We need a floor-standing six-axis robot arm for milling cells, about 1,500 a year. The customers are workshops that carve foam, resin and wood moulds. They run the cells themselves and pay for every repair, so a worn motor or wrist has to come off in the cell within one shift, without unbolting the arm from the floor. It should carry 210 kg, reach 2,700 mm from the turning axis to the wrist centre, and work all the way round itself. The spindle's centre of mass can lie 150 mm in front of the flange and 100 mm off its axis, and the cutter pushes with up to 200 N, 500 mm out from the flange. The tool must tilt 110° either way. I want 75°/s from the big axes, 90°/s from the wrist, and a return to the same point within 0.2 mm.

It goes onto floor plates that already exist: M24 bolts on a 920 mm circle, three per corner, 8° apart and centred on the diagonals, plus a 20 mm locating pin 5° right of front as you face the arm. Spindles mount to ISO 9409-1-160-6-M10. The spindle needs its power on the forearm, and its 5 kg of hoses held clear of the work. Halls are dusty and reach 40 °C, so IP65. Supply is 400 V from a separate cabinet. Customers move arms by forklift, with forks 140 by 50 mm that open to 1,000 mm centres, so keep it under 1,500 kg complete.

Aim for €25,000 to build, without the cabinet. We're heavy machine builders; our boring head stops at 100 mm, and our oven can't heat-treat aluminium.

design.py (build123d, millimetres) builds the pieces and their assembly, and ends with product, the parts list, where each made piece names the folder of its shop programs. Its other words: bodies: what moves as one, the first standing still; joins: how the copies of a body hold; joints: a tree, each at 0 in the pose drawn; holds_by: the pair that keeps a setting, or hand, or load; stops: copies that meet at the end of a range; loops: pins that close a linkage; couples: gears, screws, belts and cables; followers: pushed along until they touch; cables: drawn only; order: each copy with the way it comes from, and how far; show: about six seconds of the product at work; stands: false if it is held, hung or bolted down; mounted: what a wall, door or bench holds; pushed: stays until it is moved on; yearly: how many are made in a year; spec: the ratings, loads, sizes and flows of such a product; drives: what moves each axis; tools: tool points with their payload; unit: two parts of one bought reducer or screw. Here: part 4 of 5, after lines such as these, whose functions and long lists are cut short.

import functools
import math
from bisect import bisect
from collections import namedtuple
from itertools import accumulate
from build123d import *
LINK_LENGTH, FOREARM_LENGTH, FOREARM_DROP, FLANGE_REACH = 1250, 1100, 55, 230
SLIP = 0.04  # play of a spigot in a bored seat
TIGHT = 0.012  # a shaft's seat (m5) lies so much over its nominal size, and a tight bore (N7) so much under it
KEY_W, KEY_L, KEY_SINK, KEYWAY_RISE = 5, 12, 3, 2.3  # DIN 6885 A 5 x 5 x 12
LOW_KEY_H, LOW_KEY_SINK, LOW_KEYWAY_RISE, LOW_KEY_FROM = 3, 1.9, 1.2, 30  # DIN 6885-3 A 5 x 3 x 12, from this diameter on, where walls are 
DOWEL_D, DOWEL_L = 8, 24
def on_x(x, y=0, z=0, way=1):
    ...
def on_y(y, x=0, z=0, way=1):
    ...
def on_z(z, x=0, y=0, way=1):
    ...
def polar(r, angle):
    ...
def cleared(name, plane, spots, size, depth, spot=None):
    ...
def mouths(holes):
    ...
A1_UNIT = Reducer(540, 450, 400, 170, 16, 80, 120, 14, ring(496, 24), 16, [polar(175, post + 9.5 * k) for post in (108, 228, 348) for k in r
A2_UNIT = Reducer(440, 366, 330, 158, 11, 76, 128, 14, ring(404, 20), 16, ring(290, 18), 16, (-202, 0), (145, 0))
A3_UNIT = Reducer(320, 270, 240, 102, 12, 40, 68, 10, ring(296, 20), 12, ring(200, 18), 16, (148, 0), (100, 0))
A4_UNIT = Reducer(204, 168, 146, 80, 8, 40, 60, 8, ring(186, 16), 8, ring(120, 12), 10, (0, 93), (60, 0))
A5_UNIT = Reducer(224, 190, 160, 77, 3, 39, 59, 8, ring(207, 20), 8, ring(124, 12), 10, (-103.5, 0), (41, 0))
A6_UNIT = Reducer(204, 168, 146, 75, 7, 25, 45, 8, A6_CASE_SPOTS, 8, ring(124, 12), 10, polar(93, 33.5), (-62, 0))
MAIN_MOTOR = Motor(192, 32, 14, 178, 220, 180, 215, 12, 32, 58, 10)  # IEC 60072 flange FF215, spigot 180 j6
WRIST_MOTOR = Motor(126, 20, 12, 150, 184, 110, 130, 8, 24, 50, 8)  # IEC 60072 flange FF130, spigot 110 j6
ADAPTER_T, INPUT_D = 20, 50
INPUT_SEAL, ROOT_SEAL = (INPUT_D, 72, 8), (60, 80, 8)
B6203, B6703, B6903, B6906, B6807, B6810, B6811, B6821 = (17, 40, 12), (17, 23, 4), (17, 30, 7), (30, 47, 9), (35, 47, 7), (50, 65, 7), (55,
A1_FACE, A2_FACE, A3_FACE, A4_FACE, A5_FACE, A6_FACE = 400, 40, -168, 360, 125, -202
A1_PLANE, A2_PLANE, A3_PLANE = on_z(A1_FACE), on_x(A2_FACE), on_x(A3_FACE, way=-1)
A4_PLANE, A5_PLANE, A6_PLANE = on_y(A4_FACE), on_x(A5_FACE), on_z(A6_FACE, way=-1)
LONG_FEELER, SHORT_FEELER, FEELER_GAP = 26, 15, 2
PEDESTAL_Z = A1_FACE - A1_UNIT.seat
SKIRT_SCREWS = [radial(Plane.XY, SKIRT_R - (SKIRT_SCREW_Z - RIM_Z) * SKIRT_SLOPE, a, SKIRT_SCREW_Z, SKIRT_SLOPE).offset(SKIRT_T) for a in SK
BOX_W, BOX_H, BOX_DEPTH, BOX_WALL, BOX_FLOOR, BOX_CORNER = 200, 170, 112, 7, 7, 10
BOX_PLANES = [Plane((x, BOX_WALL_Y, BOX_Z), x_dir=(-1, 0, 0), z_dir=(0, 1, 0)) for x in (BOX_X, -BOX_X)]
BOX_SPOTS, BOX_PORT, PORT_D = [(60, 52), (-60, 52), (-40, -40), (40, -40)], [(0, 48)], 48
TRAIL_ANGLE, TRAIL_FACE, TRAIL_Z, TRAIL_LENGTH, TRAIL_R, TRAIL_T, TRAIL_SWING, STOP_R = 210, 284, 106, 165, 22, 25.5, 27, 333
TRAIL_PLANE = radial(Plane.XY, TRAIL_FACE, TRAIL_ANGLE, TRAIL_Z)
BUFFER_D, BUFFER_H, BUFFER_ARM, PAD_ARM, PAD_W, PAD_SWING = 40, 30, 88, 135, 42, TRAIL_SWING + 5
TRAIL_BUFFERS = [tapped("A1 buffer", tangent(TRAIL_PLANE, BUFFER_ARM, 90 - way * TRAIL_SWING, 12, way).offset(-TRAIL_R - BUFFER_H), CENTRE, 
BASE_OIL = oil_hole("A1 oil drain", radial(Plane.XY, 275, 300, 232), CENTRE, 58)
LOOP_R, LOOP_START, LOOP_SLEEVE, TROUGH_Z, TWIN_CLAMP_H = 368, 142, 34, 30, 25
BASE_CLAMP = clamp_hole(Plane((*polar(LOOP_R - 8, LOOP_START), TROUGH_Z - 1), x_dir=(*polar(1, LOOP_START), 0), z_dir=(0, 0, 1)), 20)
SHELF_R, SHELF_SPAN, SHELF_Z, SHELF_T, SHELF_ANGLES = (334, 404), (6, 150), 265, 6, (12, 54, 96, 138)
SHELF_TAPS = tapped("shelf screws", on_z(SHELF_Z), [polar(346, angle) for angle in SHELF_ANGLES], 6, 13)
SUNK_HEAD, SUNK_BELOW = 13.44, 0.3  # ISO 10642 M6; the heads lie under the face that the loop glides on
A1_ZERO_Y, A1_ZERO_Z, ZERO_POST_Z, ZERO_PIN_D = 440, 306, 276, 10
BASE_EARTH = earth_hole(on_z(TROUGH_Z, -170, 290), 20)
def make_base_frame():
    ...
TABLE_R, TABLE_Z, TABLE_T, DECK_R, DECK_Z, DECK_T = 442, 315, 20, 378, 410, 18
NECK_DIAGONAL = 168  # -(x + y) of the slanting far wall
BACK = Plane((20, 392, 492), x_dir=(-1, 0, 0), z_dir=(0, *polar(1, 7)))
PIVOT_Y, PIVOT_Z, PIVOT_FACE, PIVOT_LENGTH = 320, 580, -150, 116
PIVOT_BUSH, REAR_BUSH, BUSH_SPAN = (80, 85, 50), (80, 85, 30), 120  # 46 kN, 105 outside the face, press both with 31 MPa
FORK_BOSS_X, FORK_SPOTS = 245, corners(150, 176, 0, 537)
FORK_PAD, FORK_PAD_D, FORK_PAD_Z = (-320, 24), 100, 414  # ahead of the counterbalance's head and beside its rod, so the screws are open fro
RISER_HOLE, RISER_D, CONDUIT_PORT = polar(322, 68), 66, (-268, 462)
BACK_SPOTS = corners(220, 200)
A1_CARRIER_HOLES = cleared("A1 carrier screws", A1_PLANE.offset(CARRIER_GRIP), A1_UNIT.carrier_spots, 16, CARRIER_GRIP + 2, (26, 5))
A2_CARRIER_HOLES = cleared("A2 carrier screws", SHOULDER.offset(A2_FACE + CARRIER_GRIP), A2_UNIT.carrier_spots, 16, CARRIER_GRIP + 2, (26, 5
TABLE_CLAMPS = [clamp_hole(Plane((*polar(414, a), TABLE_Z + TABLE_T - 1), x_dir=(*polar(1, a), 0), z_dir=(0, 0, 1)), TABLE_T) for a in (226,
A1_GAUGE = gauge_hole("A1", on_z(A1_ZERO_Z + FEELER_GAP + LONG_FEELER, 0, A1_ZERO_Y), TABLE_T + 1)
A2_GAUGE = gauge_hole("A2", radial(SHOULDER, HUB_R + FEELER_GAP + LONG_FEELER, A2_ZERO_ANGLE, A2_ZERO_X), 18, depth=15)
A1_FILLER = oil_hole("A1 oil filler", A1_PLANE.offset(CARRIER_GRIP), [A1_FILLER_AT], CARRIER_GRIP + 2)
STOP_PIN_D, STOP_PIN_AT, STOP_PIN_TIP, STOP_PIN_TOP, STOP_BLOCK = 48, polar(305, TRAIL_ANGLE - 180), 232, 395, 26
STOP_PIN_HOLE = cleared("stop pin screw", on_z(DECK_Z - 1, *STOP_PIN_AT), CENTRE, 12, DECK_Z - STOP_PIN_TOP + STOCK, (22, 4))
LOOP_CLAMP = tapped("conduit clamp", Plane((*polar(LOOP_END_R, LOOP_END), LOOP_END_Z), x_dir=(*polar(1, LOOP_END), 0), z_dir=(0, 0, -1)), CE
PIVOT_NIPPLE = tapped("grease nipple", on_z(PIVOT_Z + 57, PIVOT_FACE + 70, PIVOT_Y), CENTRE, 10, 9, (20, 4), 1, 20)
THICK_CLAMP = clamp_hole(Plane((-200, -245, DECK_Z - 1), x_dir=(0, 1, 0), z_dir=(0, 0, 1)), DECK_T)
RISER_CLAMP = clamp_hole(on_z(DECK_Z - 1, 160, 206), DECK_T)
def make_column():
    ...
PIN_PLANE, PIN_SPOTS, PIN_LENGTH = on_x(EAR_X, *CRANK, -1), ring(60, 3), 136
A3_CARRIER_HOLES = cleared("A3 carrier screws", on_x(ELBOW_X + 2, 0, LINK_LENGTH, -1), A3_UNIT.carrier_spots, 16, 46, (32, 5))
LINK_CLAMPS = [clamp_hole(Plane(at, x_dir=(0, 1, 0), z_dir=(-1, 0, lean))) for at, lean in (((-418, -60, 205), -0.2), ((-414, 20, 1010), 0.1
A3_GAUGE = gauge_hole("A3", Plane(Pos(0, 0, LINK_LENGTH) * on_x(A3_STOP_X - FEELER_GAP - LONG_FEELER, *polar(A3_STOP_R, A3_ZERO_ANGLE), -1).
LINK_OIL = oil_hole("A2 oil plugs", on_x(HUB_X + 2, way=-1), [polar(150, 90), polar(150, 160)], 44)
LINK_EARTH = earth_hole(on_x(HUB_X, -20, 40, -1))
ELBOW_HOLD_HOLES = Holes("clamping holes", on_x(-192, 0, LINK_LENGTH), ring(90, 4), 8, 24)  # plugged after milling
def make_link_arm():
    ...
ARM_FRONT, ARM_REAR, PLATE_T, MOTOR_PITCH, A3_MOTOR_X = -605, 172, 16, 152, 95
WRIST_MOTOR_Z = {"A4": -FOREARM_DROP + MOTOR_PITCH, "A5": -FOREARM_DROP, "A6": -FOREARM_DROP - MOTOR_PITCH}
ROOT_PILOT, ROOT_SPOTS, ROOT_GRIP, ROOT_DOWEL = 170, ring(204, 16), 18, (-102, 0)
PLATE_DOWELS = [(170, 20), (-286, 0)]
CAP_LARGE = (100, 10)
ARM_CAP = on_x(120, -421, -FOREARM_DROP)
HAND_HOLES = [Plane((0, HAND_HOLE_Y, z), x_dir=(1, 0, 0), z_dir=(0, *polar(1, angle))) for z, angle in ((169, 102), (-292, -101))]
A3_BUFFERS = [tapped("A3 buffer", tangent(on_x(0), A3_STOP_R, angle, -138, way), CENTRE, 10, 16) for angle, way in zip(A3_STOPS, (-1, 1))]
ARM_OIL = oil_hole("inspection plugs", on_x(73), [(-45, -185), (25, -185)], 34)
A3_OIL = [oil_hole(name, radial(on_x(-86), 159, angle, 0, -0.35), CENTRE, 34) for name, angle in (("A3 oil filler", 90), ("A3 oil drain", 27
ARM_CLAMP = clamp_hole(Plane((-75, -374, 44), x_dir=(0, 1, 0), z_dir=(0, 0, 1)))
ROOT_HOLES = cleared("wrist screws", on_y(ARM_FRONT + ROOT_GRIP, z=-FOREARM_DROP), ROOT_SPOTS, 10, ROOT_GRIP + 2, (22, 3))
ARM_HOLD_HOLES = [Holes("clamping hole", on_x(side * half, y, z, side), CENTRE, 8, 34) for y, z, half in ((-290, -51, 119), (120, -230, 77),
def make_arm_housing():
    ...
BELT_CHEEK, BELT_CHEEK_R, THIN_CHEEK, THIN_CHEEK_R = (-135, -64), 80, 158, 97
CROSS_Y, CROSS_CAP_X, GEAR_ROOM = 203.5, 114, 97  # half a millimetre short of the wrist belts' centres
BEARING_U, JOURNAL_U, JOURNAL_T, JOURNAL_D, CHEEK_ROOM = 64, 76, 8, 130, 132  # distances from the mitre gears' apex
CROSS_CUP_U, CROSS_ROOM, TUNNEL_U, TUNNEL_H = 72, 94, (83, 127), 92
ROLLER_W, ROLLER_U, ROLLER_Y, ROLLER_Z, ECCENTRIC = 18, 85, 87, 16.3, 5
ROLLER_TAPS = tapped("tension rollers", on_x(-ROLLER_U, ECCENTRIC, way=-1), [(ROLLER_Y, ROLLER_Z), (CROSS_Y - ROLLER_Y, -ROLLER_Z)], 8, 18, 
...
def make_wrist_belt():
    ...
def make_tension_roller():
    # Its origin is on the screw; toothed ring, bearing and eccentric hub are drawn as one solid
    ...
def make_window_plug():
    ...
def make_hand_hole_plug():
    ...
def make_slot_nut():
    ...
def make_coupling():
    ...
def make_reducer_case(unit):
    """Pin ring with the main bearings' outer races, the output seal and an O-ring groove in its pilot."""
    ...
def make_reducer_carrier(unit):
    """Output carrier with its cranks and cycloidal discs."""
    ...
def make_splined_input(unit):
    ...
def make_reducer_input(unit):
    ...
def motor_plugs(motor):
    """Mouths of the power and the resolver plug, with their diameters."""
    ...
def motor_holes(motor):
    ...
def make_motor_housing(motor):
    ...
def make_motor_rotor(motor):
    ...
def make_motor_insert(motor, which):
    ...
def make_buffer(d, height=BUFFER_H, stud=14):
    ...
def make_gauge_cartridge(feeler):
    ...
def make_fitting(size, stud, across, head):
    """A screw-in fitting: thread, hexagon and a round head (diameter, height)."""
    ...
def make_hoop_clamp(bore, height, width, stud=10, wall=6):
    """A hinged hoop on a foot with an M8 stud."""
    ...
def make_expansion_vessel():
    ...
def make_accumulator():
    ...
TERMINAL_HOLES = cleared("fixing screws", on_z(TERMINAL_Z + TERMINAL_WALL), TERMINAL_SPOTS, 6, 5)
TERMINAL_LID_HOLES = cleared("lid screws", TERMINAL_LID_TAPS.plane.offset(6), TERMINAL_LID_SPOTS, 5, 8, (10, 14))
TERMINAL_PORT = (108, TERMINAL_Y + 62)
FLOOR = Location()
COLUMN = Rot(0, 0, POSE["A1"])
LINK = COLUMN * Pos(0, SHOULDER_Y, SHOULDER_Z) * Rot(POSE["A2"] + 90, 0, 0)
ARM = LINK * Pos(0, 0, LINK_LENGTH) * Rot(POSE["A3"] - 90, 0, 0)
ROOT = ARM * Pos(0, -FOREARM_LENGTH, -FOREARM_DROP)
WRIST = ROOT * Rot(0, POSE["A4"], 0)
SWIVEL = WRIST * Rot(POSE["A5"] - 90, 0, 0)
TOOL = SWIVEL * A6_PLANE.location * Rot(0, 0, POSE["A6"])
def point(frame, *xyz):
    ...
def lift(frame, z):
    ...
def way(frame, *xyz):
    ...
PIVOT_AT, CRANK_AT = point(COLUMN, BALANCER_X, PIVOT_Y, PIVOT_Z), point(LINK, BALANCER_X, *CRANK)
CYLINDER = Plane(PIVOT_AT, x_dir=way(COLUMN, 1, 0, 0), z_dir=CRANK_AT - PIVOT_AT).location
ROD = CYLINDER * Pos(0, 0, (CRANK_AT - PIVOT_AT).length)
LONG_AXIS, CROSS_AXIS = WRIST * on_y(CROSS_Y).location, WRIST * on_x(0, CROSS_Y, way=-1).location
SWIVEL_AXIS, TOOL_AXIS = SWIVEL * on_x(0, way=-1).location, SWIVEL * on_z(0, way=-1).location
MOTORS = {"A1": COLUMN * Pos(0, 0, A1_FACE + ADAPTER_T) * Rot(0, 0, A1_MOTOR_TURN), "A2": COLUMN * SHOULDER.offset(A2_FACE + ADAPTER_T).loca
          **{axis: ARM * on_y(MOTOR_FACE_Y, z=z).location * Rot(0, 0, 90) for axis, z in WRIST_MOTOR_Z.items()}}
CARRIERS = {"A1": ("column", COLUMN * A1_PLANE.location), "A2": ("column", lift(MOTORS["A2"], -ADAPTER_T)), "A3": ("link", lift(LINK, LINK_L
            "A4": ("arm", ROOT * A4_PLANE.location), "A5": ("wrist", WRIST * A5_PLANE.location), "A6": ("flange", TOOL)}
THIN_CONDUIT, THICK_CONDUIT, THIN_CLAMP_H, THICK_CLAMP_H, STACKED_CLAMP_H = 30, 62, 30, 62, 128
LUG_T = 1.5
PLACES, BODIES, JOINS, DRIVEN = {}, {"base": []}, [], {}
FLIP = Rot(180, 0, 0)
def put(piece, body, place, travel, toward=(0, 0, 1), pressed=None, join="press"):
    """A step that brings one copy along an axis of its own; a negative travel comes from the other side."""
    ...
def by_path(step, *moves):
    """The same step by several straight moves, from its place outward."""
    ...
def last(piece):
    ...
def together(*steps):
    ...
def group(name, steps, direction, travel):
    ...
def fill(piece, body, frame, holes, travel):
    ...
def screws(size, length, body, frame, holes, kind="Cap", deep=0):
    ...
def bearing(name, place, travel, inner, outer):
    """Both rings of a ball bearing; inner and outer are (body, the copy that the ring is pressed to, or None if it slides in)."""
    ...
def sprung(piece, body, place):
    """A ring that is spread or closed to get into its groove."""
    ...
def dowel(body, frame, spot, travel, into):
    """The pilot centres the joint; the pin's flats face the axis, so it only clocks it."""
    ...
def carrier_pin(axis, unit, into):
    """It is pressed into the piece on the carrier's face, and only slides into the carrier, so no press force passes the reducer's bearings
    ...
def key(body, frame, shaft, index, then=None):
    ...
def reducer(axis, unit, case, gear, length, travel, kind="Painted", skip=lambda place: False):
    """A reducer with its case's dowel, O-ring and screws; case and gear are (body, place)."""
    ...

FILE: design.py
def motor(axis, body, rotor_body, length, deep=0, fitted=None):
    """The keyed shaft, or what is fitted on it, slides into place, so a motor comes off with four screws."""
    size, kind, place = (*(("Main", MAIN_MOTOR) if axis < "A4" else ("Wrist", WRIST_MOTOR)), MOTORS[axis])
    steps = [together(put(f"{size} motor stator", body, place, 0 if fitted else kind.shaft_length + 6 + deep), put(f"{size} motor brake", body, place, 0), put(f"{size} motor resolver", body, place, 0),
                      put(f"{size} motor rotor", rotor_body, place * Rot(0, 0, -90 * (kind is WRIST_MOTOR)), 0))]
    DRIVEN[axis] = [last(f"{size} motor stator"), last(f"{size} motor rotor")]
    if fitted:
        steps = group(f"{axis} motor", steps + fitted(axis, rotor_body), way(place), 100)
    if WRIST_MOTOR_Z.get(axis) in INWARD:
        inward = way(ARM) * INWARD[WRIST_MOTOR_Z[axis]]
        steps[-1] = by_path(steps[-1], inward * SLIDE_IN, way(place) * PILOT_DEPTH, inward * (MOTOR_ENTRY - SLIDE_IN), way(place) * 100)
    return [*steps, screws(kind.screw, length, body, place, motor_holes(kind), deep=deep)]


def column_motor(axis, deep):
    place = lift(MOTORS[axis], -ADAPTER_T)
    return [put("Motor adapter", "column", place, deep), put("Input seal", "column", lift(place * ADAPTER_CUTS[2].plane.location, INPUT_SEAL[2]) * FLIP, -deep, pressed=last("Motor adapter")),
            *motor(axis, "column", f"{axis} rotor", 55, deep)]


def gear_bearing(housing, body, frame, shaft):
    """A housing with its shimmed 6906; shaft is (body, copy)."""
    return [put(housing, body, frame, 0), put("Bearing shim", body, lift(frame, BEARING_END), -40), bearing("6906", lift(frame, BEARING_U), -40, shaft, (body, None)),
            put("Bearing shim", body, lift(frame, BEARING_U - SHIM_T), -30), sprung("Snap ring", body, lift(frame, SNAP_GROOVE[2] - 1.5))]


def tube_set(piece, shaft, body, frame, housing, housing_frame, inside=()):
    """A hollow shaft with its seals, in the bearing of its housing; the steps inside come before the inner seal."""
    name = f"{piece}-{len(PLACES.get(piece, [])) + 1}"
    steps = gear_bearing(housing, "wrist", housing_frame, (body, name))
    if shaft is HOLLOW_SHAFT:
        steps.append(put("Collar seal", "wrist", lift(frame, SEAL_END) * FLIP, -15, pressed=last(housing)))
    return steps + [put(piece, body, frame, 50), *inside, put("Inner seal", body, lift(frame, SEAL_SEAT[2]) * FLIP, 35, pressed=name), key(body, frame, shaft, 0, -25)]


def mitre_set(piece, shaft, body, frame, tube, travel):
    """The large gear, pressed on up to its bearing, and the inner shaft that runs in it; tube is (body, copy).
    A short shaft is pressed into the gear's 6903 on the bench, where a tube backs the inner ring, and goes in with the gear."""
    steps = [put("Large mitre gear", tube[0], frame, -travel if shaft is A5_SHAFT else 0, pressed=tube[1]),
             bearing("6903", lift(frame, PILOT_U), -50, (body, f"{piece}-1"), (tube[0], last("Large mitre gear")))]
    closing = [sprung("Circlip 17", body, lift(frame, shaft.grooves[0][1] + 0.05))]
    if shaft is A5_INPUT_SHAFT:
        return group(f"{piece} with gear", steps + group(piece, [put(piece, body, frame, 0), *closing], -way(frame), OUTBOARD_END), -way(frame), OUTBOARD_END + travel)
    keyed = [put("Shaft shim", body, lift(frame, SMALL_MITRE.end), -25), key(body, frame, shaft, 0)]
    closing.insert(0, put("Small mitre gear", body, frame, -travel, pressed=f"{piece}-1"))
    if shaft is A5_SHAFT:  # it already lies in its tube, and its 6903 is pressed on by both rings at once
        return steps + keyed + closing
    return group(f"{piece} with gear", [*steps, put(piece, body, frame, 50), *keyed], -way(frame), OUTBOARD_END + travel) + closing


def pulley(piece, size, body, frame, z, shaft, flipped, travel):
    return put(piece, body, lift(frame, z + size.width) * FLIP if flipped else lift(frame, z), -travel if flipped else travel, pressed=shaft)


def belt(piece, body, place):
    # A belt is laid slack over the pulley whose flange lies behind it, and the other pulley then enters it teeth first. Its own teeth are not drawn
    return {**put(piece, body, place, 0), "in_place": "threaded"}


def cheek_steps():
    """The two belts in the cheek, layer by layer, each with its tension roller; the pulleys are warmed on up to their shoulders."""
    axes = ((CROSS_AXIS, "A6 cross", "Hollow shaft-1", "A5 cross", "Cross shaft-1"), (SWIVEL_AXIS, "A6 idler", "Hollow shaft-2", "A5 input", "A5 input shaft-1"))
    cheek = WRIST * on_x(0, way=-1).location
    inner, outer = (WRIST * mouth for mouth in mouths(ROLLER_TAPS))
    layer, steps = A6_PULLEY.width, []

    def roller(place, rise, screw):
        """It goes down between the A5 axis's shafts and the pulley room's wall, and along the tunnel inside its belt."""
        beside = point(cheek, (CHEEK_ROOM + INNER_D) / 4 + ECCENTRIC, 0, ROLLER_U + layer + 1) - point(place, 0, 0, rise)
        return [by_path(put("Tension roller", "wrist", place, 0), way(cheek) * rise, beside, way(cheek) * 40), put(screw, "wrist", lift(place, 10), 70)]

    for flipped, (frame, body, tube, _, _) in enumerate(axes):
        steps += [key(body, frame, HOLLOW_SHAFT, 1, 80), pulley("A6 pulley", A6_PULLEY, body, frame, A6_PULLEY_U, tube, flipped, 70)]
        if not flipped:
            steps += [belt("Wrist belt", "wrist", lift(cheek, A6_PULLEY_U + layer / 2)), *roller(inner, layer + 1, "Cap screw M8x25")]
    steps.append(put("Roller spacer", "wrist", outer, 60))
    for flipped, (frame, hub, _, body, shaft) in enumerate(axes):
        steps += [bearing("6903", lift(frame, HOLLOW_END), 50, (body, shaft), (hub, f"A6 pulley-{flipped + 1}")), put("Support washer", body, lift(frame, A5_PULLEY_U - 1), 50),
                  key(body, frame, CROSS_SHAFT, 1, 50), pulley("A5 pulley", A5_PULLEY, body, frame, A5_PULLEY_U, shaft, flipped, 50)]
        if not flipped:
            steps += [belt("Wrist belt", "wrist", cheek * Pos(CROSS_Y, 0, A5_PULLEY_U + A5_PULLEY.width / 2) * Rot(0, 0, 180)), *roller(lift(outer, layer), 1, "Cap screw M8x45")]
        steps += [sprung("Circlip 17", body, lift(frame, OUTBOARD_U - 1)), bearing("6203", lift(frame, OUTBOARD_U), 20, (body, shaft), ("wrist", None))]
    return steps


def earthed(body, frame, hole):
    place = frame * hole.plane.location
    return [put("Earth lug", body, place, 10), put("Button screw M6x12", body, lift(place, LUG_T), 15)]


def plugged(body, frame, holes, depth):
    return [put("Blanking plug", body, lift(frame * mouth, -depth), 25, pressed=last("Arm housing" if body == "arm" else "Link arm")) for mouth in mouths(holes)]


def base_steps():
    trail = TRAIL_PLANE.location
    steps = [put("Base frame", "base", FLOOR, 0), fill("Oil plug", "base", FLOOR, BASE_OIL, 20), *earthed("base", FLOOR, BASE_EARTH),
             by_path(fill("Twin clamp", "base", FLOOR, BASE_CLAMP, 0), way(FLOOR) * 15, way(BASE_CLAMP.plane.location, 0, 1, 0) * 40, way(FLOOR) * PEDESTAL_Z),
             *reducer("A1", A1_UNIT, ("base", A1_PLANE.location), ("A1 rotor", lift(MOTORS["A1"], -ADAPTER_T)), 70, 100, "Cap"),
             *[fill("Stop buffer", "base", FLOOR, hole, 20) for hole in TRAIL_BUFFERS], put("Washer M24", "base", trail, 20),
             put("Trailing stop", "trailing stop", lift(trail, TRAIL_WASHER[2]) * Rot(0, 0, -TRAIL_SWING), 50), put("Shoulder screw", "base", trail, 60),
             put("Zero pin", "base", Pos(0, A1_ZERO_Y), 20, pressed="Base frame-1"), put("Glide shelf", "base", Pos(0, 0, SHELF_Z), 200), screws(6, 16, "base", Pos(0, 0, SHELF_T - SUNK_BELOW), SHELF_TAPS, "Countersunk"),
             put("Rear skirt", "base", FLOOR, 350), *[put("Button screw M6x12", "base", plane.location, 15) for plane in SKIRT_SCREWS[:4]]]
    for plane in BOX_PLANES:
        box = plane.location
        steps += [put("Connection box", "base", box, 30), screws(8, 20, "base", box, BOX_HOLES), put("Data sleeve" if plane is BOX_PLANES[0] else "Power sleeve", "base", box * Pos(*BOX_PORT[0], BOX_FLOOR), 200, pressed="Base frame-1")]
        if plane is BOX_PLANES[0]:
            steps += [put("Resolver board", "base", box * BOX_POSTS.plane.location, 110), screws(3, 8, "base", lift(box, BOARD[2]), BOX_POSTS)]
        lid = lift(box, BOX_DEPTH)
        cover, socket, size, flange, taps = ("Data lid", "Data socket", 3, 3, DATA_LID_CUTS[0]) if plane is BOX_PLANES[0] else ("Box lid", "Base connector", 4, 4, LID_CUTS[0])
        steps += [put(cover, "base", lid, 20), screws(5, 16, "base", lid, cleared("", on_z(LID_T), LID_SPOTS, 5, 0)),
                  put(socket, "base", lid * taps.plane.location, 30), screws(size, 8, "base", lift(lid, flange), taps)]
    return steps


def column_steps():
    steps = [put("Column", "column", COLUMN, 0), carrier_pin("A1", A1_UNIT, "Column-1"), carrier_pin("A2", A2_UNIT, "Column-1"), fill("Twin clamp", "column", COLUMN, LOOP_CLAMP, 15),
             put("Stop pin", "column", COLUMN * Pos(*STOP_PIN_AT), -90), screws(12, 30, "column", COLUMN, STOP_PIN_HOLE, "Painted")]
    pivot = COLUMN * on_x(PIVOT_FACE, PIVOT_Y, PIVOT_Z).location
    in_tub = A1_CARRIER_HOLES._replace(spots=[spot for spot in A1_UNIT.carrier_spots if sum(spot) > -NECK_DIAGONAL])
    outside = A1_CARRIER_HOLES._replace(spots=[spot for spot in A1_UNIT.carrier_spots if spot not in in_tub.spots])
    return [*group("column", steps, way(COLUMN), 200), screws(16, 60, "column", COLUMN, in_tub, "Painted", 600),
            by_path(screws(16, 60, "column", COLUMN, outside, "Painted"), way(COLUMN) * 62, way(COLUMN, -1, -0.3, 0) * 400),
            *column_motor("A1", 620), fill("Expansion vessel", "column", COLUMN, A1_FILLER, 20),
            put("Riser grommet", "column", COLUMN * Pos(*RISER_HOLE, DECK_Z), 40), fill("Harness clamp", "column", COLUMN, RISER_CLAMP, 15),
            put("Rear trunnion bush", "column", lift(pivot, BUSH_SPAN - REAR_BUSH[2]), -130, pressed="Column-1"), put("Trunnion bush", "column", pivot, -60, pressed="Column-1"),
            fill("Grease nipple", "column", COLUMN, PIVOT_NIPPLE, 15)]


def link_steps():
    case = LINK * A2_PLANE.location
    segment = lift(case, -A2_UNIT.head) * Rot(0, 0, SEGMENT_TURN)
    under_segment = lambda p: abs(math.degrees(math.atan2(p[1], p[0])) % 360 - SEGMENT_TURN) < SEGMENT_HALF
    steps = [put("Link arm", "link", LINK, 0), carrier_pin("A3", A3_UNIT, "Link arm-1"),
             fill("Oil plug", "link", LINK, LINK_OIL, 20), *plugged("link", LINK, ELBOW_HOLD_HOLES, 15.8), *earthed("link", LINK, LINK_EARTH),
             *reducer("A2", A2_UNIT, ("link", case), ("A2 rotor", lift(MOTORS["A2"], -ADAPTER_T)), 90, 60, skip=under_segment),
             put("Stop segment", "link", segment, 90), screws(16, 130, "link", segment, SEGMENT_HOLES), *[fill("Stop buffer", "link", segment, holes, 20) for holes in SEGMENT_BUFFERS]]
    return [*group("link arm", steps, way(COLUMN, -1, 0, 0), 500), screws(16, 60, "column", COLUMN, A2_CARRIER_HOLES, "Painted"), *column_motor("A2", 220)]

def balancer_steps():
    rod = [put("Piston rod", "rod", ROD, 0), put("O-ring 30x3", "rod", lift(ROD, ROD_END - O_RING_GLAND[1] / 2), -20), put("Piston", "rod", ROD, -20), put("Cap screw M16x60", "rod", lift(ROD, ROD_END - PISTON_T) * FLIP, 65),
           sprung("Piston seal", "rod", lift(ROD, PISTON_GROOVE[1])), sprung("Guide ring", "rod", lift(ROD, GUIDE_GROOVE[1]))]
    back_up = lift(CYLINDER, SEAL_GROOVE[2] - BACK_UP_T)
    head = [put("Cylinder head", "cylinder", CYLINDER, 0), put("Rod bush", "cylinder", CYLINDER * HEAD_CUTS[0].plane.location, 60, pressed="Cylinder head-1"),
            sprung("Back-up ring", "cylinder", back_up), sprung("Rod seal", "cylinder", back_up * FLIP)]
    retainer = CYLINDER * on_x(JOURNAL_X[1]).location
    steps = [put("Cylinder barrel", "cylinder", CYLINDER, 0), put("Trunnion", "cylinder", CYLINDER, 240, pressed="Cylinder barrel-1"), *group("piston", rod, way(CYLINDER), 220),
             put("O-ring 100x3", "cylinder", lift(CYLINDER, BARREL_ENDS[1] - O_RING_GLAND[1] / 2), 400), *group("head", head, way(CYLINDER), 400), screws(10, 40, "cylinder", CYLINDER, HEAD_HOLES),
             put("Cylinder cap", "cylinder", CYLINDER, -20), screws(10, 40, "cylinder", CYLINDER, END_CAP_HOLES), fill("Accumulator strap", "cylinder", CYLINDER, STRAP_HOLE, 20),
             put("Accumulator", "cylinder", CYLINDER * Pos(0, ACCUMULATOR_Y, BARREL_ENDS[1]), -240), fill("Pressure gauge", "cylinder", CYLINDER, HEAD_GAUGE, 20),
             fill("Bursting plug", "cylinder", CYLINDER, HEAD_OIL, 20), fill("Charging valve", "cylinder", CYLINDER, HEAD_VALVE, 20), fill("Breather", "cylinder", CYLINDER, BREATHER_HOLE, 20),
             put("Bellows", "cylinder", lift(CYLINDER, HEAD_Z), 340, pressed="Cylinder head-1"),
             put("Rod eye", "rod", ROD, 40), bearing("SL04 5008", ROD * EYE_SEAT.plane.location, 50, ("link", None), ("rod", "Rod eye-1"))]
    built, fitted = group("counterbalance", steps, way(COLUMN, -1, 0, 0), 300)
    pin = LINK * PIN_PLANE.location
    return [built, {**fitted, "turn": {"at": PIVOT_AT, "axis": way(COLUMN, 1, 0, 0), "angle": 11}}, put("Crank pin", "link", pin, 145), screws(8, 25, "link", pin, PIN_HOLES), fill("Grease nipple", "link", pin, PIN_NIPPLE, 15),
            {**put("Trunnion retainer", "cylinder", retainer, 0), "path": [way(retainer) * 10, way(COLUMN, 0, -1, 0) * 20, way(COLUMN) * 450]}, put("Cap screw M16x35", "cylinder", lift(retainer, 10), 40)]


def arm_steps():
    case = ARM * A3_PLANE.location
    steps = [put("Arm housing", "arm", ARM, 0), put("Input seal", "arm", ARM * on_x(-52, way=-1).location, 70, pressed="Arm housing-1"),
             *reducer("A3", A3_UNIT, ("arm", case), ("A3 rotor", case), 50, 260),
             *[fill("Elbow buffer", "arm", ARM, holes, 20) for holes in A3_BUFFERS], *[fill("Oil plug", "arm", ARM, hole, 16) for hole in A3_OIL],
             *[step for hole in ARM_HOLD_HOLES for step in plugged("arm", ARM, hole, 12.5)]]
    return [*group("arm", steps, way(ARM, 1, 0, 0), 150), screws(16, 70, "link", LINK, A3_CARRIER_HOLES, "Washer"), *motor("A3", "arm", "A3 rotor", 35)]


def swivel_steps():
    steps = [put("Swivel housing", "swivel", SWIVEL, 0)]
    shaft = ("A6 input", "A6 input shaft-1")
    cup = [*gear_bearing("Bearing cup", "swivel", TOOL_AXIS, shaft), put("A6 input shaft", "A6 input", TOOL_AXIS, 90), bearing("6906", lift(TOOL_AXIS, A6_BEARING_U), 70, shaft, ("swivel", None)),
           key("A6 input", TOOL_AXIS, A6_INPUT_SHAFT, 0, -25)]
    gear = put("Large mitre gear", "A6 input", TOOL_AXIS, 0, pressed="A6 input shaft-1")
    a5, a6 = SWIVEL * A5_PLANE.location, SWIVEL * A6_PLANE.location
    return steps + [*group("A6 input", cup, way(TOOL_AXIS), 130), screws(5, 16, "swivel", TOOL_AXIS, CUP_HOLES), {**gear, "path": [way(SWIVEL) * 36, way(SWIVEL, 1, 0, 0) * 180]},
                    bearing("6821", lift(SWIVEL_AXIS, SUPPORT_U), 70, ("wrist", "Journal sleeve-1"), ("swivel", "Swivel housing-1")),
                    put("Swivel seal", "swivel", lift(SWIVEL_AXIS, -SWIVEL_X) * FLIP, -15, pressed="Swivel housing-1"),
                    *reducer("A5", A5_UNIT, ("swivel", a5), ("A5 input", a5), 35, 70),
                    *reducer("A6", A6_UNIT, ("swivel", a6), ("A6 input", a6), 35, 60), *[fill("Oil plug", "swivel", SWIVEL, hole, 20) for hole in SWIVEL_OIL]]


def wrist_steps():
    a4, root, cover = WRIST * A4_PLANE.location, ROOT * on_y(0).location, WRIST * on_x(BELT_CHEEK[0], way=-1).location
    steps = [put("Wrist body", "wrist", WRIST, 0), *group("swivel", swivel_steps(), way(WRIST, 0, -1, -0.6), 260),
             put("Centring plug", "wrist", WRIST * A5_PLANE.location, 50, pressed="Wrist body-1"),
             screws(10, 35, "wrist", WRIST, A5_CARRIER_HOLES, "Washer"),  # snug at first: they hold the carrier to the cheek while its pin is pressed in
             dowel(*CARRIERS["A5"], A5_UNIT.carrier_dowel, 50, "A5 reducer carrier-1")]
    steps += [*group("cross cup", tube_set("Hollow shaft", HOLLOW_SHAFT, "A6 cross", CROSS_AXIS, "Cross cup", CROSS_AXIS), way(CROSS_AXIS), 100), screws(5, 16, "wrist", CROSS_AXIS, CROSS_CUP_HOLES, deep=60),
              *mitre_set("Cross shaft", CROSS_SHAFT, "A5 cross", CROSS_AXIS, ("A6 cross", "Hollow shaft-1"), 190)]
    cheek = WRIST * on_x(0, way=-1).location
    journal = tube_set("Hollow shaft", HOLLOW_SHAFT, "A6 idler", SWIVEL_AXIS, "Journal sleeve", cheek) + mitre_set("A5 input shaft", A5_INPUT_SHAFT, "A5 input", SWIVEL_AXIS, ("A6 idler", "Hollow shaft-2"), 40)
    steps += [*group("journal", journal, way(SWIVEL_AXIS), 230), screws(5, 16, "wrist", cheek, JOURNAL_HOLES), *cheek_steps()]
    steadied = [put("A5 drive shaft", "A5 shaft", LONG_AXIS, 0), bearing("6703", lift(LONG_AXIS, STEADY_U), 510, ("A5 shaft", "A5 drive shaft-1"), ("A6 shaft", None))]
    shafts = [*tube_set("A6 drive tube", A6_TUBE, "A6 shaft", LONG_AXIS, "Bearing plate", LONG_AXIS, group("A5 drive shaft", steadied, -way(LONG_AXIS), 1000)),
              *mitre_set("A5 drive shaft", A5_SHAFT, "A5 shaft", LONG_AXIS, ("A6 shaft", "A6 drive tube-1"), 50)]
    pinned_root = [put("Wrist root", "arm", root, 0), carrier_pin("A4", A4_UNIT, "Wrist root-1"), dowel("arm", lift(root, ROOT_END), ROOT_DOWEL, 14, "Wrist root-1")]
    steps += [*group("drive shafts", shafts, way(LONG_AXIS), 120), screws(5, 16, "wrist", LONG_AXIS, BEARING_PLATE_HOLES),
              *reducer("A4", A4_UNIT, ("wrist", a4), ("A4 shaft", a4), 35, 1000),
              *group("wrist root", pinned_root, way(root), 950), screws(10, 35, "arm", root, A4_CARRIER_HOLES, "Washer"), put("Root seal", "arm", lift(root, A4_FACE + 10 + ROOT_SEAL[2]) * FLIP, -900, pressed="Wrist root-1"),
              fill("Root plug", "arm", root, ROOT_PLUG, 20),
              put("Cheek cover", "wrist", cover, 20), screws(5, 16, "wrist", cover, COVER_HOLES), put("Bearing cap", "wrist", CROSS_AXIS, 20, pressed="Wrist body-1"),
              put("Window plug", "wrist", cheek * Pos(WINDOW_Y, 0, TUNNEL_U[1]), 20, pressed="Wrist body-1"),
              put("Large sealing cap", "wrist", WRIST * on_x(CROSS_CAP_X - CAP_LARGE[1], CROSS_Y).location, 40, pressed="Wrist body-1"),
              *[fill("Wrist buffer", "wrist", WRIST, hole, 14) for hole in A5_BUFFERS], *[fill("Oil plug", "wrist", WRIST, hole, 20) for hole in WRIST_OIL], fill("Tunnel drain", "wrist", WRIST, TUNNEL_DRAIN, 20),
              *group("tool flange", [put("Tool flange", "flange", TOOL, 0), carrier_pin("A6", A6_UNIT, "Tool flange-1")], way(TOOL), 20), screws(10, 35, "flange", TOOL, FLANGE_HOLES)]
    flange = ARM * ROOT_HOLES.plane.location  # each screw is laid into its scallop from outside
    return [*group("wrist", steps, -way(LONG_AXIS), 800),
            *[{**put("Washer screw M10x40", "arm", flange * Pos(*spot), 0), "path": [way(flange) * 41, way(flange, *spot, 0) * 32]} for spot in ROOT_SPOTS]]


def motor_fittings(axis, body):
    """What is warmed onto a wrist motor's shaft, up to its shoulder."""
    frame, rotor = ARM * on_y(0, z=WRIST_MOTOR_Z[axis]).location, last("Wrist motor rotor")
    if axis == "A5":
        return [put("Coupling", body, frame, -60, pressed=rotor)]
    index, y, travel = (0, A4_PULLEY_Y, -30) if axis == "A4" else (1, A6_PULLEY_Y, 50)
    hub = [put("Motor hub", body, frame, 0, pressed=rotor), key(body, frame, MOTOR_HUB, index), pulley("Arm pulley", ARM_PULLEY, body, frame, y, last("Motor hub"), True, travel)]
    return group(f"{axis} motor hub", hub, -way(frame), 70)


def wrist_drive_steps():
    """The A4 and A6 pulleys sit on hubs with two bearings each, so the belts load neither the long shafts nor the A5 motor."""
    axis, plate = ARM * on_y(0, z=-FOREARM_DROP).location, ARM * on_y(ARM_REAR).location
    a4, a6 = ("A4 shaft", "A4 hub-1"), ("A6 shaft", "A6 hub-1")
    carrier = [put("Hub carrier", "arm", axis, 0), *[bearing("6811", lift(axis, y), travel, a4, ("arm", "Hub carrier-1")) for y, travel in zip(HUB_BEARINGS_Y, (-20, 20))],
               put("A4 hub", a4[0], axis, 80), sprung("Circlip 55", a4[0], lift(axis, HUB_BEARINGS_Y[0] - 2)), key(a4[0], axis, A4_HUB, 0)]
    steps = [*group("A4 hub", carrier, way(axis), 140), screws(5, 16, "arm", axis, HUB_CARRIER_HOLES, deep=100),
             pulley("Arm pulley", ARM_PULLEY, a4[0], axis, A4_PULLEY_Y, a4[1], False, 60), belt("Arm belt", "arm", lift(axis, PULLEY_KEYS[0]))]
    hub = [put("A6 hub", a6[0], axis, 0), bearing("6807", lift(axis, A6_HUB_Y), -15, a6, (a4[0], None)), key(a6[0], axis, A6_HUB, 0),
           pulley("Arm pulley", ARM_PULLEY, a6[0], axis, A6_PULLEY_Y, a6[1], False, 40), bearing("6810", lift(axis, ARM_REAR), 15, a6, ("arm", None))]
    steps += [*group("A6 hub", hub, way(axis), 110), belt("Arm belt", "arm", lift(axis, PULLEY_KEYS[1]) * Rot(0, 0, 180)),
              together(*[put("Dowel", "arm", plate * Pos(*spot, -DOWEL_L / 2), 20, pressed="Arm housing-1") for spot in PLATE_DOWELS]),
              *group("motor plate", [put("Motor plate", "arm", plate, 0), together(*[put("Slot nut", "arm", plate * Pos(*spot, NUT_DEPTH - NUT_T), -15) for spot in NUT_SPOTS])], way(plate), 30),
              screws(8, 25, "arm", plate, PLATE_HOLES)]
    steps += [step for name, body in (("A5", "A5 shaft"), ("A4", "A4 rotor"), ("A6", "A6 rotor")) for step in motor(name, "arm", body, 25, fitted=motor_fittings)]
    return steps + [put("Hand hole plug", "arm", ARM * plane.location, 20, pressed="Arm housing-1") for plane in HAND_HOLES]


def fitting_steps():
    right_x, back = FORK_BOSS_X + SPACER_LENGTH, COLUMN * BACK.location
    right = [put("Right bracket", "column", COLUMN * on_x(right_x).location, 0),
             put("Right fork pocket", "column", COLUMN * Pos(right_x + BRACKET_T + POCKET[0] / 2, 40, POCKET_Z), 20, (1, 0, 0), "Right bracket-1", "weld")]  # MAG fillet welds
    left = [put("Left bracket", "column", COLUMN, 0), put("Left fork pocket", "column", COLUMN * Pos(LEFT_BRACKET_X - POCKET[0] / 2, 130, POCKET_Z), -20, (1, 0, 0), "Left bracket-1", "weld"),
            put("Gusset", "column", COLUMN * Pos(LEFT_BRACKET_X + BRACKET_T, FORK_PAD[1] + BRACKET_T / 2, FORK_PAD_Z + BRACKET_T) * Rot(90, 0, 0), 20, (1, 1, 0), "Left bracket-1", "weld")]
    tab = ARM * Plane((0, TERMINAL_Y - TERMINAL_BOX[1] / 2 - 1, TERMINAL_Z), x_dir=(1, 0, 0), z_dir=(0, -1, 0)).location
    stand = [put("Stand", "arm", ARM, 0), put("Pole tab", "arm", tab, 20, (0, 1, 0), "Stand-1", "weld"), put("Hose pole", "arm", tab * Pos(0, POLE_HEIGHT), 20, pressed="Pole tab-1", join="weld")]
    steps = [fill("Spacer", "column", COLUMN, cleared("", on_x(FORK_BOSS_X), FORK_SPOTS, 16, 0), 20), *group("right pocket", right, way(COLUMN, 1, 0, 0), 50),
             screws(16, 80, "column", COLUMN, cleared("", on_x(right_x + BRACKET_T), FORK_SPOTS, 16, 0)),
             *group("left pocket", left, way(COLUMN, -1, 0, 0.05), 250),
             screws(16, 35, "column", COLUMN, LEFT_BRACKET_HOLES, deep=250),
             put("Column cover", "column", back, 20), put("Conduit grommet", "column", back * Pos(*COVER_PORT, COVER_T), 20),
             fill("Button screw M6x12", "column", back, cleared("", on_z(COVER_T), BACK_SPOTS, 6, 0), 15),
             *group("stand", stand, way(ARM), 50), screws(10, 25, "arm", ARM, STAND_HOLES), put("Terminal box", "arm", ARM, 120),
             put("Conduit grommet", "arm", ARM * Pos(*TERMINAL_PORT, TERMINAL_Z + TERMINAL_WALL), 150),
             screws(6, 10, "arm", ARM, TERMINAL_HOLES), put("Terminal box lid", "arm", ARM, 20), screws(5, 16, "arm", ARM, TERMINAL_LID_HOLES)]
    steps += [fill("Conduit clamp", body, frame, holes, 15) for body, frame, row in (("column", COLUMN, TABLE_CLAMPS), ("link", LINK, LINK_CLAMPS)) for holes in row]
    steps += [fill("Harness clamp", "column", COLUMN, THICK_CLAMP, 11), fill("Stacked clamp", "arm", ARM, ARM_CLAMP, 15)]
    steps += [put("Arm sealing cap", "arm", ARM * ARM_CAP.offset(-CAP_LARGE[1]).location, 20, pressed="Arm housing-1"), fill("Oil plug", "arm", ARM, ARM_OIL, 20)]
    gauges = [*[("Gauge cartridge", *gauge) for gauge in (("column", COLUMN, A1_GAUGE), ("link", LINK, A3_GAUGE), ("swivel", SWIVEL, A6_GAUGE))],
              *[("Short gauge cartridge", *gauge) for gauge in (("arm", ROOT * on_y(0).location, A4_GAUGE), ("wrist", WRIST, A5_GAUGE))]]
    steps += [put("Front skirt", "base", FLOOR, 500, (0, -1, 0)), *[put("Button screw M6x12", "base", plane.location, 15) for plane in SKIRT_SCREWS[4:]]]
    steps.append(by_path(fill("Gauge cartridge", "column", COLUMN, A2_GAUGE, 0), way(COLUMN * A2_GAUGE.plane.location) * 110, way(COLUMN) * 400))
    return steps + [fill(*gauge, 30) for gauge in gauges]


ORDER = base_steps() + column_steps() + link_steps() + balancer_steps() + arm_steps() + wrist_drive_steps() + wrist_steps() + fitting_steps()


# ---------------------------------------------------------------- cable set
FRAMES = {"base": FLOOR, "column": COLUMN, "link": LINK, "arm": ARM}


def on(body, *spots):
    return [(body, point(FRAMES[body], *spot), None) for spot in spots]


def along(body, frame, heading, *spots):
    """Points of a frame that a cable passes in a given direction."""
    return [(body, point(frame, *spot), way(frame, *heading)) for spot in spots]


def clamped(body, hole, height, sense=1):
    return along(body, FRAMES[body] * hole.plane.location, (0, sense, 0), (0, 0, height))


def headed(route):
    """Gives each point without a direction that of the arc through it and its neighbours."""
    spots, done = [spot for _, spot, _ in route], []
    for (body, spot, heading), before, after in zip(route, spots[:1] + spots, spots[1:] + spots[-1:]):
        arc = sum((chord / chord.length ** 2 for chord in (spot - before, after - spot) if chord.length), Vector())
        done.append((body, spot, arc.normalized() if heading is None else heading))
    return done


def strand(route, r, angle, side=Vector(0, 0, 1)):
    """The way of one lead in a bundle; its angle counts from a side."""
    done = []
    for body, spot, heading in headed(route):
        side = (side - heading * side.dot(heading)).normalized()
        u, v = polar(r, angle)
        done.append((body, spot + side * u + heading.cross(side) * v, heading))
    return done


def cable(d, route, finish="black rubber"):
    return {"d": d, "finish": finish, "through": [list(stop) for stop in headed(route)]}


# Behind the skirt the leads roll in two woven sleeves side by side, from a clamp in the trough to one under the deck. The bend's radius is 120:
# 3.5 sleeve diameters, and 8 of the thickest lead's. It moves half as far as A1 turns: at -185 it has used 91 of the lower leg's 101 degrees,
# and at 185 it stops short of the glide shelf that carries the upper leg.
LOWER_LEG, UPPER_LEG, BEND_AT = TROUGH_Z + LOOP_SLEEVE / 2 + 0.5, SHELF_Z + SHELF_T + LOOP_SLEEVE / 2 + 0.5, LOOP_START + 101
BEND_R = (UPPER_LEG - LOWER_LEG) / 2


def loop_sleeve(side):
    """The way of the inner (-1) or the outer (1) sleeve."""
    out = side * LOOP_SLEEVE / 2
    r = LOOP_R + out

    def at(body, angle, z, turned):
        return along(body, Rot(0, 0, angle), (0, *polar(1, turned)), (r, 0, z))

    lower = [stop for angle in (34, 56, 78) for stop in at("base", LOOP_START + angle, LOWER_LEG, 0)]
    bend = [stop for turned in range(0, 181, 30) for up, ahead in [polar(BEND_R, 180 - turned)]
            for stop in at("base" if turned <= 90 else "column", BEND_AT + math.degrees(ahead / r), LOWER_LEG + BEND_R + up, turned)]
    upper = [stop for angle in (220, 196, 172, 148) for stop in at("column", angle, UPPER_LEG, 180)]
    start, end = (along(body, FRAMES[body] * hole.plane.location, (0, 1, 0), (out, 0, TWIN_CLAMP_H)) for body, hole in (("base", BASE_CLAMP), ("column", LOOP_CLAMP)))
    return start + lower + bend + upper + on("column", (*polar(r - 9, 129), 294), (*polar(r - 33, 108), 316)) + end


SLEEVES = {side: loop_sleeve(side) for side in (-1, 1)}
RISER = along("column", COLUMN, (0, 0, 1), (*RISER_HOLE, DECK_Z - 10))
COLUMN_RUN = clamped("column", RISER_CLAMP, THICK_CLAMP_H, -1) + on("column", (184, 40, 492), (176, -150, 470))
SHOULDER_LOOP = (along("column", COLUMN, (-1, 0, 0), (62, *CONDUIT_PORT)) + clamped("column", THICK_CLAMP, THICK_CLAMP_H)
                 + on("column", (-322, -322, 498), (-344, -422, 618), (-312, -434, 736)) + on("link", (-292, -92, 80), (-308, -80, 190)))
LINK_RUN = on("link", (-345, -66, 350), (-361, -50, 560), (-351, -14, 870))
# The elbow's loop is longer than the 690 that A3 asks at most, and slides in the link's tunnel. It is tightest with the arm folded: a radius of 150, ten of the thickest lead's diameters.
ELBOW_LOOP = (on("link", (-332, 22, 990), (-341, 29, 1116)) + on("arm", (-349, -71, 16), (-335, -132, 115), (-301, -245, 139), (-218, -332, 110))
              + clamped("arm", ARM_CLAMP, THICK_CLAMP_H, -1) + on("arm", (94, -350, 106), (158, -200, 118), (142, -30, 146)))
ARM_RUN = on("arm", (134, 112, 96), (130, 140, -30))
TRUNK = RISER + COLUMN_RUN + SHOULDER_LOOP + LINK_RUN + ELBOW_LOOP + ARM_RUN

# The spindle's supply runs outside, round the turntable and up the link arm to the terminal box.
OUTER_RUN = (along("column", COLUMN * BACK.location, (0, 0, 1), (*COVER_PORT, -8), (*COVER_PORT, 10)) + on("column", (190, 490, 490), (320, 380, 410))
             + clamped("column", TABLE_CLAMPS[3], THIN_CLAMP_H, -1) + on("column", (*polar(418, 348), 360))
             + [stop for hole in TABLE_CLAMPS[2::-1] for stop in clamped("column", hole, THIN_CLAMP_H, -1)]
             + on("column", (-372, -236, 470), (-428, -300, 660), (-444, -310, 820))
             + clamped("link", LINK_CLAMPS[0], THIN_CLAMP_H, -1) + on("link", (-464, -10, 620)) + clamped("link", LINK_CLAMPS[1], THIN_CLAMP_H, -1) + on("link", (-412, 30, 1220))
             + on("arm", (-416, -40, 130), (-360, -200, 180), (-220, -330, 178)) + clamped("arm", ARM_CLAMP, STACKED_CLAMP_H, -1)
             + on("arm", (60, -378, 170), (180, -340, 156), (216, -236, 150), (146, -165, 182))
             + along("arm", ARM, (0, 0, 1), (*TERMINAL_PORT, TERMINAL_Z - 6), (*TERMINAL_PORT, TERMINAL_Z + 12)))
# points of the trunk that a motor's leads follow, and the places (radius, angle) of its power and its resolver lead in the bundle
BRANCHES = {"A1": (len(RISER), (8.2, 240), (19.5, 240)), "A2": (len(RISER) + 2, (8.2, 120), (19.5, 120)), "A3": (len(TRUNK), (8.2, 0), (19.5, 20)),
            "A4": (len(TRUNK) - 2, (15, 60), (21.5, 90)), "A5": (len(TRUNK) - 1, (15, 180), (21.5, 150)), "A6": (len(TRUNK), (15, 300), (21.5, 210))}


def cable_set():
    data_box, power_box = (plane.location for plane in BOX_PLANES)
    socket = lambda box, x, y=0: along("base", box, (0, 0, -1), (x, SOCKET_Y + y, BOX_DEPTH + LID_T - 18))
    port = lambda box, hole, start=14: along("base", box * Pos(*BOX_PORT[0]), (0, 0, -1), *[(*polar(*hole[1:]), z) for z in (start, -68)])
    board = lambda spot, sense: along("base", data_box * BOX_POSTS.plane.location, (0, 0, sense), (*spot, BOARD[2]))
    trunk = lambda *place: strand(TRUNK, *place, way(COLUMN, 0, 1, 0))
    cables = [cable(SIGNAL_LEAD, socket(data_box, 0) + board(BOARD_INLET, -1), "grey plastic")]
    for k, (axis, (count, power_place, signal_place)) in enumerate(BRANCHES.items()):
        main, body = axis < "A4", "column" if axis < "A3" else "arm"
        power, signal = (along(body, MOTORS[axis] * mouth.location, (0, 0, -1), (0, 0, 0)) for mouth, _ in motor_plugs(MAIN_MOTOR if main else WRIST_MOTOR))
        if axis == "A2":
            power, signal = on("column", (160, -184, 572)) + power, on("column", (172, -198, 572), (204, -222, 622)) + signal
        if axis == "A3":
            power, signal = on("arm", (186, 128, -140)) + power, on("arm", (210, 124, -190)) + signal
        # The main motors' leads fill the outer sleeve; the wrist's, the spindle's and the earth lead fill the inner one.
        sleeve_way, power_r, signal_r, pitch = (SLEEVES[1], 8.1, 11.9, 120) if main else (SLEEVES[-1], 7.8, 12.7, 90)
        power_loop, signal_loop = strand(sleeve_way, power_r, pitch * (k % 3)), strand(sleeve_way, signal_r, pitch * (k % 3 + 0.5))
        arch = along("base", data_box, (-BOARD_PLUGS[k][0], 44, 0), (0.58 * BOARD_PLUGS[k][0], 26, 52))
        cables += [cable(POWER_WAYS[k][0], socket(power_box, 15 * k - 45) + port(power_box, POWER_WAYS[k]) + power_loop + trunk(*power_place)[:count] + power),
                   cable(SIGNAL_LEAD, board(BOARD_PLUGS[k], 1) + arch + port(data_box, DATA_WAYS[k], 22) + on("base", (0, 322 + 9 * (k % 3), 90 + 9 * (k // 3))) + signal_loop + trunk(*signal_place)[:count] + signal)]
    spindle = cable(WRIST_LEAD, socket(power_box, 45) + port(power_box, POWER_WAYS[6]) + strand(SLEEVES[-1], 7.8, 270) + trunk(21, 340)[:len(RISER)] + OUTER_RUN)
    lug = lambda body, hole: on(body, hole.plane.from_local_coords((0, 7 if body == "base" else -7, 3)))
    cables += [cable(EARTH_LEAD, socket(power_box, 22, 11) + port(power_box, POWER_WAYS[7]) + on("base", (-152, 340, 80)) + lug("base", BASE_EARTH), "green plastic"),
               cable(EARTH_LEAD, socket(power_box, 38, 11) + port(power_box, POWER_WAYS[8]) + strand(SLEEVES[-1], 11.4, 315) + trunk(21.5, 270)[:len(RISER + COLUMN_RUN + SHOULDER_LOOP)]
                     + on("link", (-250, -50, 220), (-196, -30, 140)) + lug("link", LINK_EARTH), "green plastic")]
    return [*cables, spindle, cable(THIN_CONDUIT, OUTER_RUN, "black plastic"), *[cable(LOOP_SLEEVE, route, "black plastic") for route in SLEEVES.values()],
            *[cable(THICK_CONDUIT, [stop for stop, given in zip(headed(TRUNK), TRUNK) if given in loop], "black plastic") for loop in (SHOULDER_LOOP, ELBOW_LOOP)]]


CABLES = cable_set()


def copies(piece, shape):
    return [place * shape for place in PLACES[piece]]


if __name__ == "__main__":
    assembly = Compound(children=[
        *copies("Base frame", make_base_frame()),  # Base frame
        *copies("Rear skirt", make_rear_skirt()),  # Rear skirt
        *copies("Front skirt", make_front_skirt()),  # Front skirt
        *copies("Connection box", make_connection_box()),  # Connection box
        *copies("Box lid", make_box_lid()),  # Box lid
        *copies("Data lid", make_data_lid()),  # Data lid
        *copies("Glide shelf", make_glide_shelf()),  # Glide shelf
        *copies("Stop pin", make_stop_pin()),  # Stop pin
        *copies("Zero pin", make_zero_pin()),  # Zero pin
        *copies("Resolver board", make_resolver_board()),  # Resolver board
        *copies("Trailing stop", make_trailing_stop()),  # Trailing stop
        *copies("Column", make_column()),  # Column
        *copies("Motor adapter", make_motor_adapter()),  # Motor adapter
        *copies("Stop segment", make_stop_segment()),  # Stop segment
        *copies("Column cover", make_column_cover()),  # Column cover
        *copies("Right fork pocket", make_fork_pocket()),  # Right fork pocket
        *copies("Left fork pocket", make_fork_pocket()),  # Left fork pocket
        *copies("Right bracket", make_right_bracket()),  # Right bracket
        *copies("Left bracket", make_left_bracket()),  # Left bracket
        *copies("Gusset", make_gusset()),  # Gusset
        *copies("Spacer", make_spacer()),  # Spacer
        *copies("Cylinder barrel", make_cylinder_barrel()),  # Cylinder barrel
        *copies("Cylinder cap", make_cylinder_cap()),  # Cylinder cap
        *copies("Cylinder head", make_cylinder_head()),  # Cylinder head
        *copies("Piston rod", make_piston_rod()),  # Piston rod
        *copies("Piston", make_piston()),  # Piston
        *copies("Rod eye", make_rod_eye()),  # Rod eye
        *copies("Trunnion", make_trunnion()),  # Trunnion
        *copies("Trunnion retainer", make_trunnion_retainer()),  # Trunnion retainer
        *copies("Crank pin", make_crank_pin()),  # Crank pin
        *copies("Link arm", make_link_arm()),  # Link arm
        *copies("Arm housing", make_arm_housing()),  # Arm housing
        *copies("Motor plate", make_motor_plate()),  # Motor plate
        *copies("Stand", make_stand()),  # Stand
        *copies("Pole tab", make_pole_tab()),  # Pole tab
        *copies("Hose pole", make_hose_pole()),  # Hose pole
        *copies("A4 drive tube", make_a4_drive_tube()),  # A4 drive tube
        *copies("A6 drive tube", make_a6_drive_tube()),  # A6 drive tube
        *copies("A5 drive shaft", make_a5_drive_shaft()),  # A5 drive shaft
        *copies("Hollow shaft", make_hollow_shaft()),  # Hollow shaft
        *copies("Cross shaft", make_cross_shaft()),  # Cross shaft
        *copies("A5 input shaft", make_a5_input_shaft()),  # A5 input shaft
        *copies("A6 input shaft", make_a6_input_shaft()),  # A6 input shaft
        *copies("A4 hub", make_a4_hub()),  # A4 hub
        *copies("A6 hub", make_a6_hub()),  # A6 hub
        *copies("Motor hub", make_motor_hub()),  # Motor hub
        *copies("Hub carrier", make_hub_carrier()),  # Hub carrier
        *copies("Small mitre gear", make_small_mitre_gear()),  # Small mitre gear
        *copies("Large mitre gear", make_large_mitre_gear()),  # Large mitre gear
        *copies("Arm pulley", make_arm_pulley()),  # Arm pulley
        *copies("A6 pulley", make_a6_pulley()),  # A6 pulley
        *copies("A5 pulley", make_a5_pulley()),  # A5 pulley
        *copies("Wrist root", make_wrist_root()),  # Wrist root
        *copies("Wrist body", make_wrist_body()),  # Wrist body
        *copies("Swivel housing", make_swivel_housing()),  # Swivel housing
        *copies("Journal sleeve", make_journal_sleeve()),  # Journal sleeve
        *copies("Bearing plate", make_bearing_plate()),  # Bearing plate
        *copies("Bearing cup", make_bearing_cup()),  # Bearing cup
        *copies("Cross cup", make_cross_cup()),  # Cross cup
        *copies("Bearing cap", make_bearing_cap()),  # Bearing cap
        *copies("Cheek cover", make_cheek_cover()),  # Cheek cover
        *copies("Centring plug", make_centring_plug()),  # Centring plug
        *copies("Tool flange", make_tool_flange()),  # Tool flange
        *copies("A1 reducer case", make_reducer_case(A1_UNIT)),  # A1 reducer case
        *copies("A1 reducer carrier", make_reducer_carrier(A1_UNIT)),  # A1 reducer carrier
        *copies("A1 reducer input gear", make_reducer_input(A1_UNIT)),  # A1 reducer input gear
        *copies("A2 reducer case", make_reducer_case(A2_UNIT)),  # A2 reducer case
        *copies("A2 reducer carrier", make_reducer_carrier(A2_UNIT)),  # A2 reducer carrier
        *copies("A2 reducer input gear", make_reducer_input(A2_UNIT)),  # A2 reducer input gear
        *copies("A3 reducer case", make_reducer_case(A3_UNIT)),  # A3 reducer case
        *copies("A3 reducer carrier", make_reducer_carrier(A3_UNIT)),  # A3 reducer carrier
        *copies("A3 reducer input gear", make_reducer_input(A3_UNIT)),  # A3 reducer input gear
        *copies("A4 reducer case", make_reducer_case(A4_UNIT)),  # A4 reducer case
        *copies("A4 reducer carrier", make_reducer_carrier(A4_UNIT)),  # A4 reducer carrier
        *copies("A4 reducer input gear", make_reducer_input(A4_UNIT)),  # A4 reducer input gear
        *copies("A5 reducer case", make_reducer_case(A5_UNIT)),  # A5 reducer case
        *copies("A5 reducer carrier", make_reducer_carrier(A5_UNIT)),  # A5 reducer carrier
        *copies("A5 reducer input gear", make_splined_input(A5_UNIT)),  # A5 reducer input gear
        *copies("A6 reducer case", make_reducer_case(A6_UNIT)),  # A6 reducer case
        *copies("A6 reducer carrier", make_reducer_carrier(A6_UNIT)),  # A6 reducer carrier
        *copies("A6 reducer input gear", make_splined_input(A6_UNIT)),  # A6 reducer input gear
        *copies("Main motor stator", make_motor_housing(MAIN_MOTOR)),  # Main motor stator
        *copies("Main motor rotor", make_motor_rotor(MAIN_MOTOR)),  # Main motor rotor
        *copies("Main motor brake", make_motor_insert(MAIN_MOTOR, 1)),  # Main motor brake
        *copies("Main motor resolver", make_motor_insert(MAIN_MOTOR, 2)),  # Main motor resolver
        *copies("Wrist motor stator", make_motor_housing(WRIST_MOTOR)),  # Wrist motor stator
        *copies("Wrist motor rotor", make_motor_rotor(WRIST_MOTOR)),  # Wrist motor rotor
        *copies("Wrist motor brake", make_motor_insert(WRIST_MOTOR, 1)),  # Wrist motor brake
        *copies("Wrist motor resolver", make_motor_insert(WRIST_MOTOR, 2)),  # Wrist motor resolver
        *copies("Bearing 6903 inner ring", make_inner_ring(*B6903)),  # Bearing 6903 inner ring
        *copies("Bearing 6903 outer ring", make_outer_ring(*B6903)),  # Bearing 6903 outer ring
        *copies("Bearing 6906 inner ring", make_inner_ring(*B6906)),  # Bearing 6906 inner ring
        *copies("Bearing 6906 outer ring", make_outer_ring(*B6906)),  # Bearing 6906 outer ring
        *copies("Bearing 6203 inner ring", make_inner_ring(*B6203)),  # Bearing 6203 inner ring
        *copies("Bearing 6203 outer ring", make_outer_ring(*B6203)),  # Bearing 6203 outer ring
        *copies("Bearing 6703 inner ring", make_inner_ring(*B6703)),  # Bearing 6703 inner ring
        *copies("Bearing 6703 outer ring", make_outer_ring(*B6703)),  # Bearing 6703 outer ring
        *copies("Bearing 6807 inner ring", make_inner_ring(*B6807)),  # Bearing 6807 inner ring
        *copies("Bearing 6807 outer ring", make_outer_ring(*B6807)),  # Bearing 6807 outer ring
        *copies("Bearing 6810 inner ring", make_inner_ring(*B6810)),  # Bearing 6810 inner ring
        *copies("Bearing 6810 outer ring", make_outer_ring(*B6810)),  # Bearing 6810 outer ring
        *copies("Bearing 6811 inner ring", make_inner_ring(*B6811)),  # Bearing 6811 inner ring
        *copies("Bearing 6811 outer ring", make_outer_ring(*B6811)),  # Bearing 6811 outer ring
        *copies("Bearing 6821 inner ring", make_inner_ring(*B6821)),  # Bearing 6821 inner ring
        *copies("Bearing 6821 outer ring", make_outer_ring(*B6821)),  # Bearing 6821 outer ring
        *copies("Bearing SL04 5008 inner ring", make_inner_ring(*SL045008)),  # Bearing SL04 5008 inner ring
        *copies("Bearing SL04 5008 outer ring", make_outer_ring(*SL045008)),  # Bearing SL04 5008 outer ring
        *copies("Input seal", make_lip_seal(*INPUT_SEAL)),  # Input seal
        *copies("Root seal", make_lip_seal(*ROOT_SEAL)),  # Root seal
        *copies("Swivel seal", make_lip_seal(*SWIVEL_SEAL)),  # Swivel seal
        *copies("Collar seal", make_lip_seal(*COLLAR_SEAL)),  # Collar seal
        *copies("Tube seal", make_lip_seal(*TUBE_SEAL)),  # Tube seal
        *copies("Inner seal", make_inner_seal()),  # Inner seal
        *copies("Back-up ring", sleeve(ROD_D, ROD_SEAL[1], BACK_UP_T, 0)),  # Back-up ring
        *copies("Rod seal", make_lip_seal(*ROD_SEAL, 0.9)),  # Rod seal
        *copies("Piston seal", sleeve(PISTON_GROOVE[0], BORE + 1.4, 10)),  # Piston seal
        *copies("Guide ring", sleeve(GUIDE_GROOVE[0], BORE - SLIP, 5.5)),  # Guide ring
        *copies("Large sealing cap", make_sealing_cap(*CAP_LARGE)),  # Large sealing cap
        *copies("Arm sealing cap", make_sealing_cap(*CAP_LARGE)),  # Arm sealing cap
        *copies("Window plug", make_window_plug()),  # Window plug
        *copies("Hand hole plug", make_hand_hole_plug()),  # Hand hole plug
        *copies("Rod bush", make_bush(*ROD_BUSH)),  # Rod bush
        *copies("Trunnion bush", make_bush(*PIVOT_BUSH, (100, -2, 0))),  # Trunnion bush
        *copies("Rear trunnion bush", make_bush(*REAR_BUSH)),  # Rear trunnion bush
        *copies("Arm belt", make_belt(ARM_PULLEY, MOTOR_PITCH, ARM_BELT_W)),  # Arm belt
        *copies("Wrist belt", make_wrist_belt()),  # Wrist belt
        *copies("Tension roller", make_tension_roller()),  # Tension roller
        *copies("Roller spacer", sleeve(8.4, 14, A6_PULLEY.width)),  # Roller spacer
        *copies("Slot nut", make_slot_nut()),  # Slot nut
        *copies("Coupling", make_coupling()),  # Coupling
        *copies("Key", make_key(KEY_W)),  # Key
        *copies("Low key", make_key(LOW_KEY_H)),  # Low key
        *copies("Bearing shim", sleeve(37, B6906[1] - 0.1, SHIM_T, 0)),  # Bearing shim
        *copies("Shaft shim", sleeve(INNER_D + 0.1, 24, SHIM_T, 0)),  # Shaft shim
        *copies("Support washer", sleeve(INNER_D + 0.1, 24, 1, 0)),  # Support washer
        *copies("Snap ring", make_snap_ring(43.6, SNAP_GROOVE[0], 1.5)),  # Snap ring
        *copies("Circlip 17", make_snap_ring(circlip_groove(0)[0], 20.8, 1)),  # Circlip 17
        *copies("Circlip 55", make_snap_ring(HUB_GROOVE[0], 60, 2)),  # Circlip 55
        *copies("Dowel", sleeve(0, DOWEL_D + TIGHT, DOWEL_L, 0.8)),  # Dowel
        *copies("Diamond pin", make_diamond_pin()),  # Diamond pin
        *copies("Stop buffer", make_buffer(BUFFER_D)),  # Stop buffer
        *copies("Elbow buffer", make_buffer(30)),  # Elbow buffer
        *copies("Wrist buffer", make_buffer(*NECK_BUFFER, 10)),  # Wrist buffer
        *copies("Gauge cartridge", make_gauge_cartridge(LONG_FEELER)),  # Gauge cartridge
        *copies("Short gauge cartridge", make_gauge_cartridge(SHORT_FEELER)),  # Short gauge cartridge
        *copies("Oil plug", make_oil_plug()),  # Oil plug
        *copies("Root plug", make_root_plug()),  # Root plug
        *copies("Charging valve", make_fitting(12, 10, 19, (16, 32))),  # Charging valve
        *copies("Bursting plug", make_fitting(16, 12, 21, (14, 9))),  # Bursting plug
        *copies("Breather", make_fitting(12, 10, 17, (15, 12))),  # Breather
        *copies("Tunnel drain", make_tunnel_drain()),  # Tunnel drain
        *copies("Expansion vessel", make_expansion_vessel()),  # Expansion vessel
        *copies("Grease nipple", make_fitting(10, 6, 11, (6.5, 14))),  # Grease nipple
        *copies("Accumulator", make_accumulator()),  # Accumulator
        *copies("Accumulator strap", make_hoop_clamp(ACCUMULATOR_D, ACCUMULATOR_Y - COLLAR_R + 2, 50, 8, 4)),  # Accumulator strap
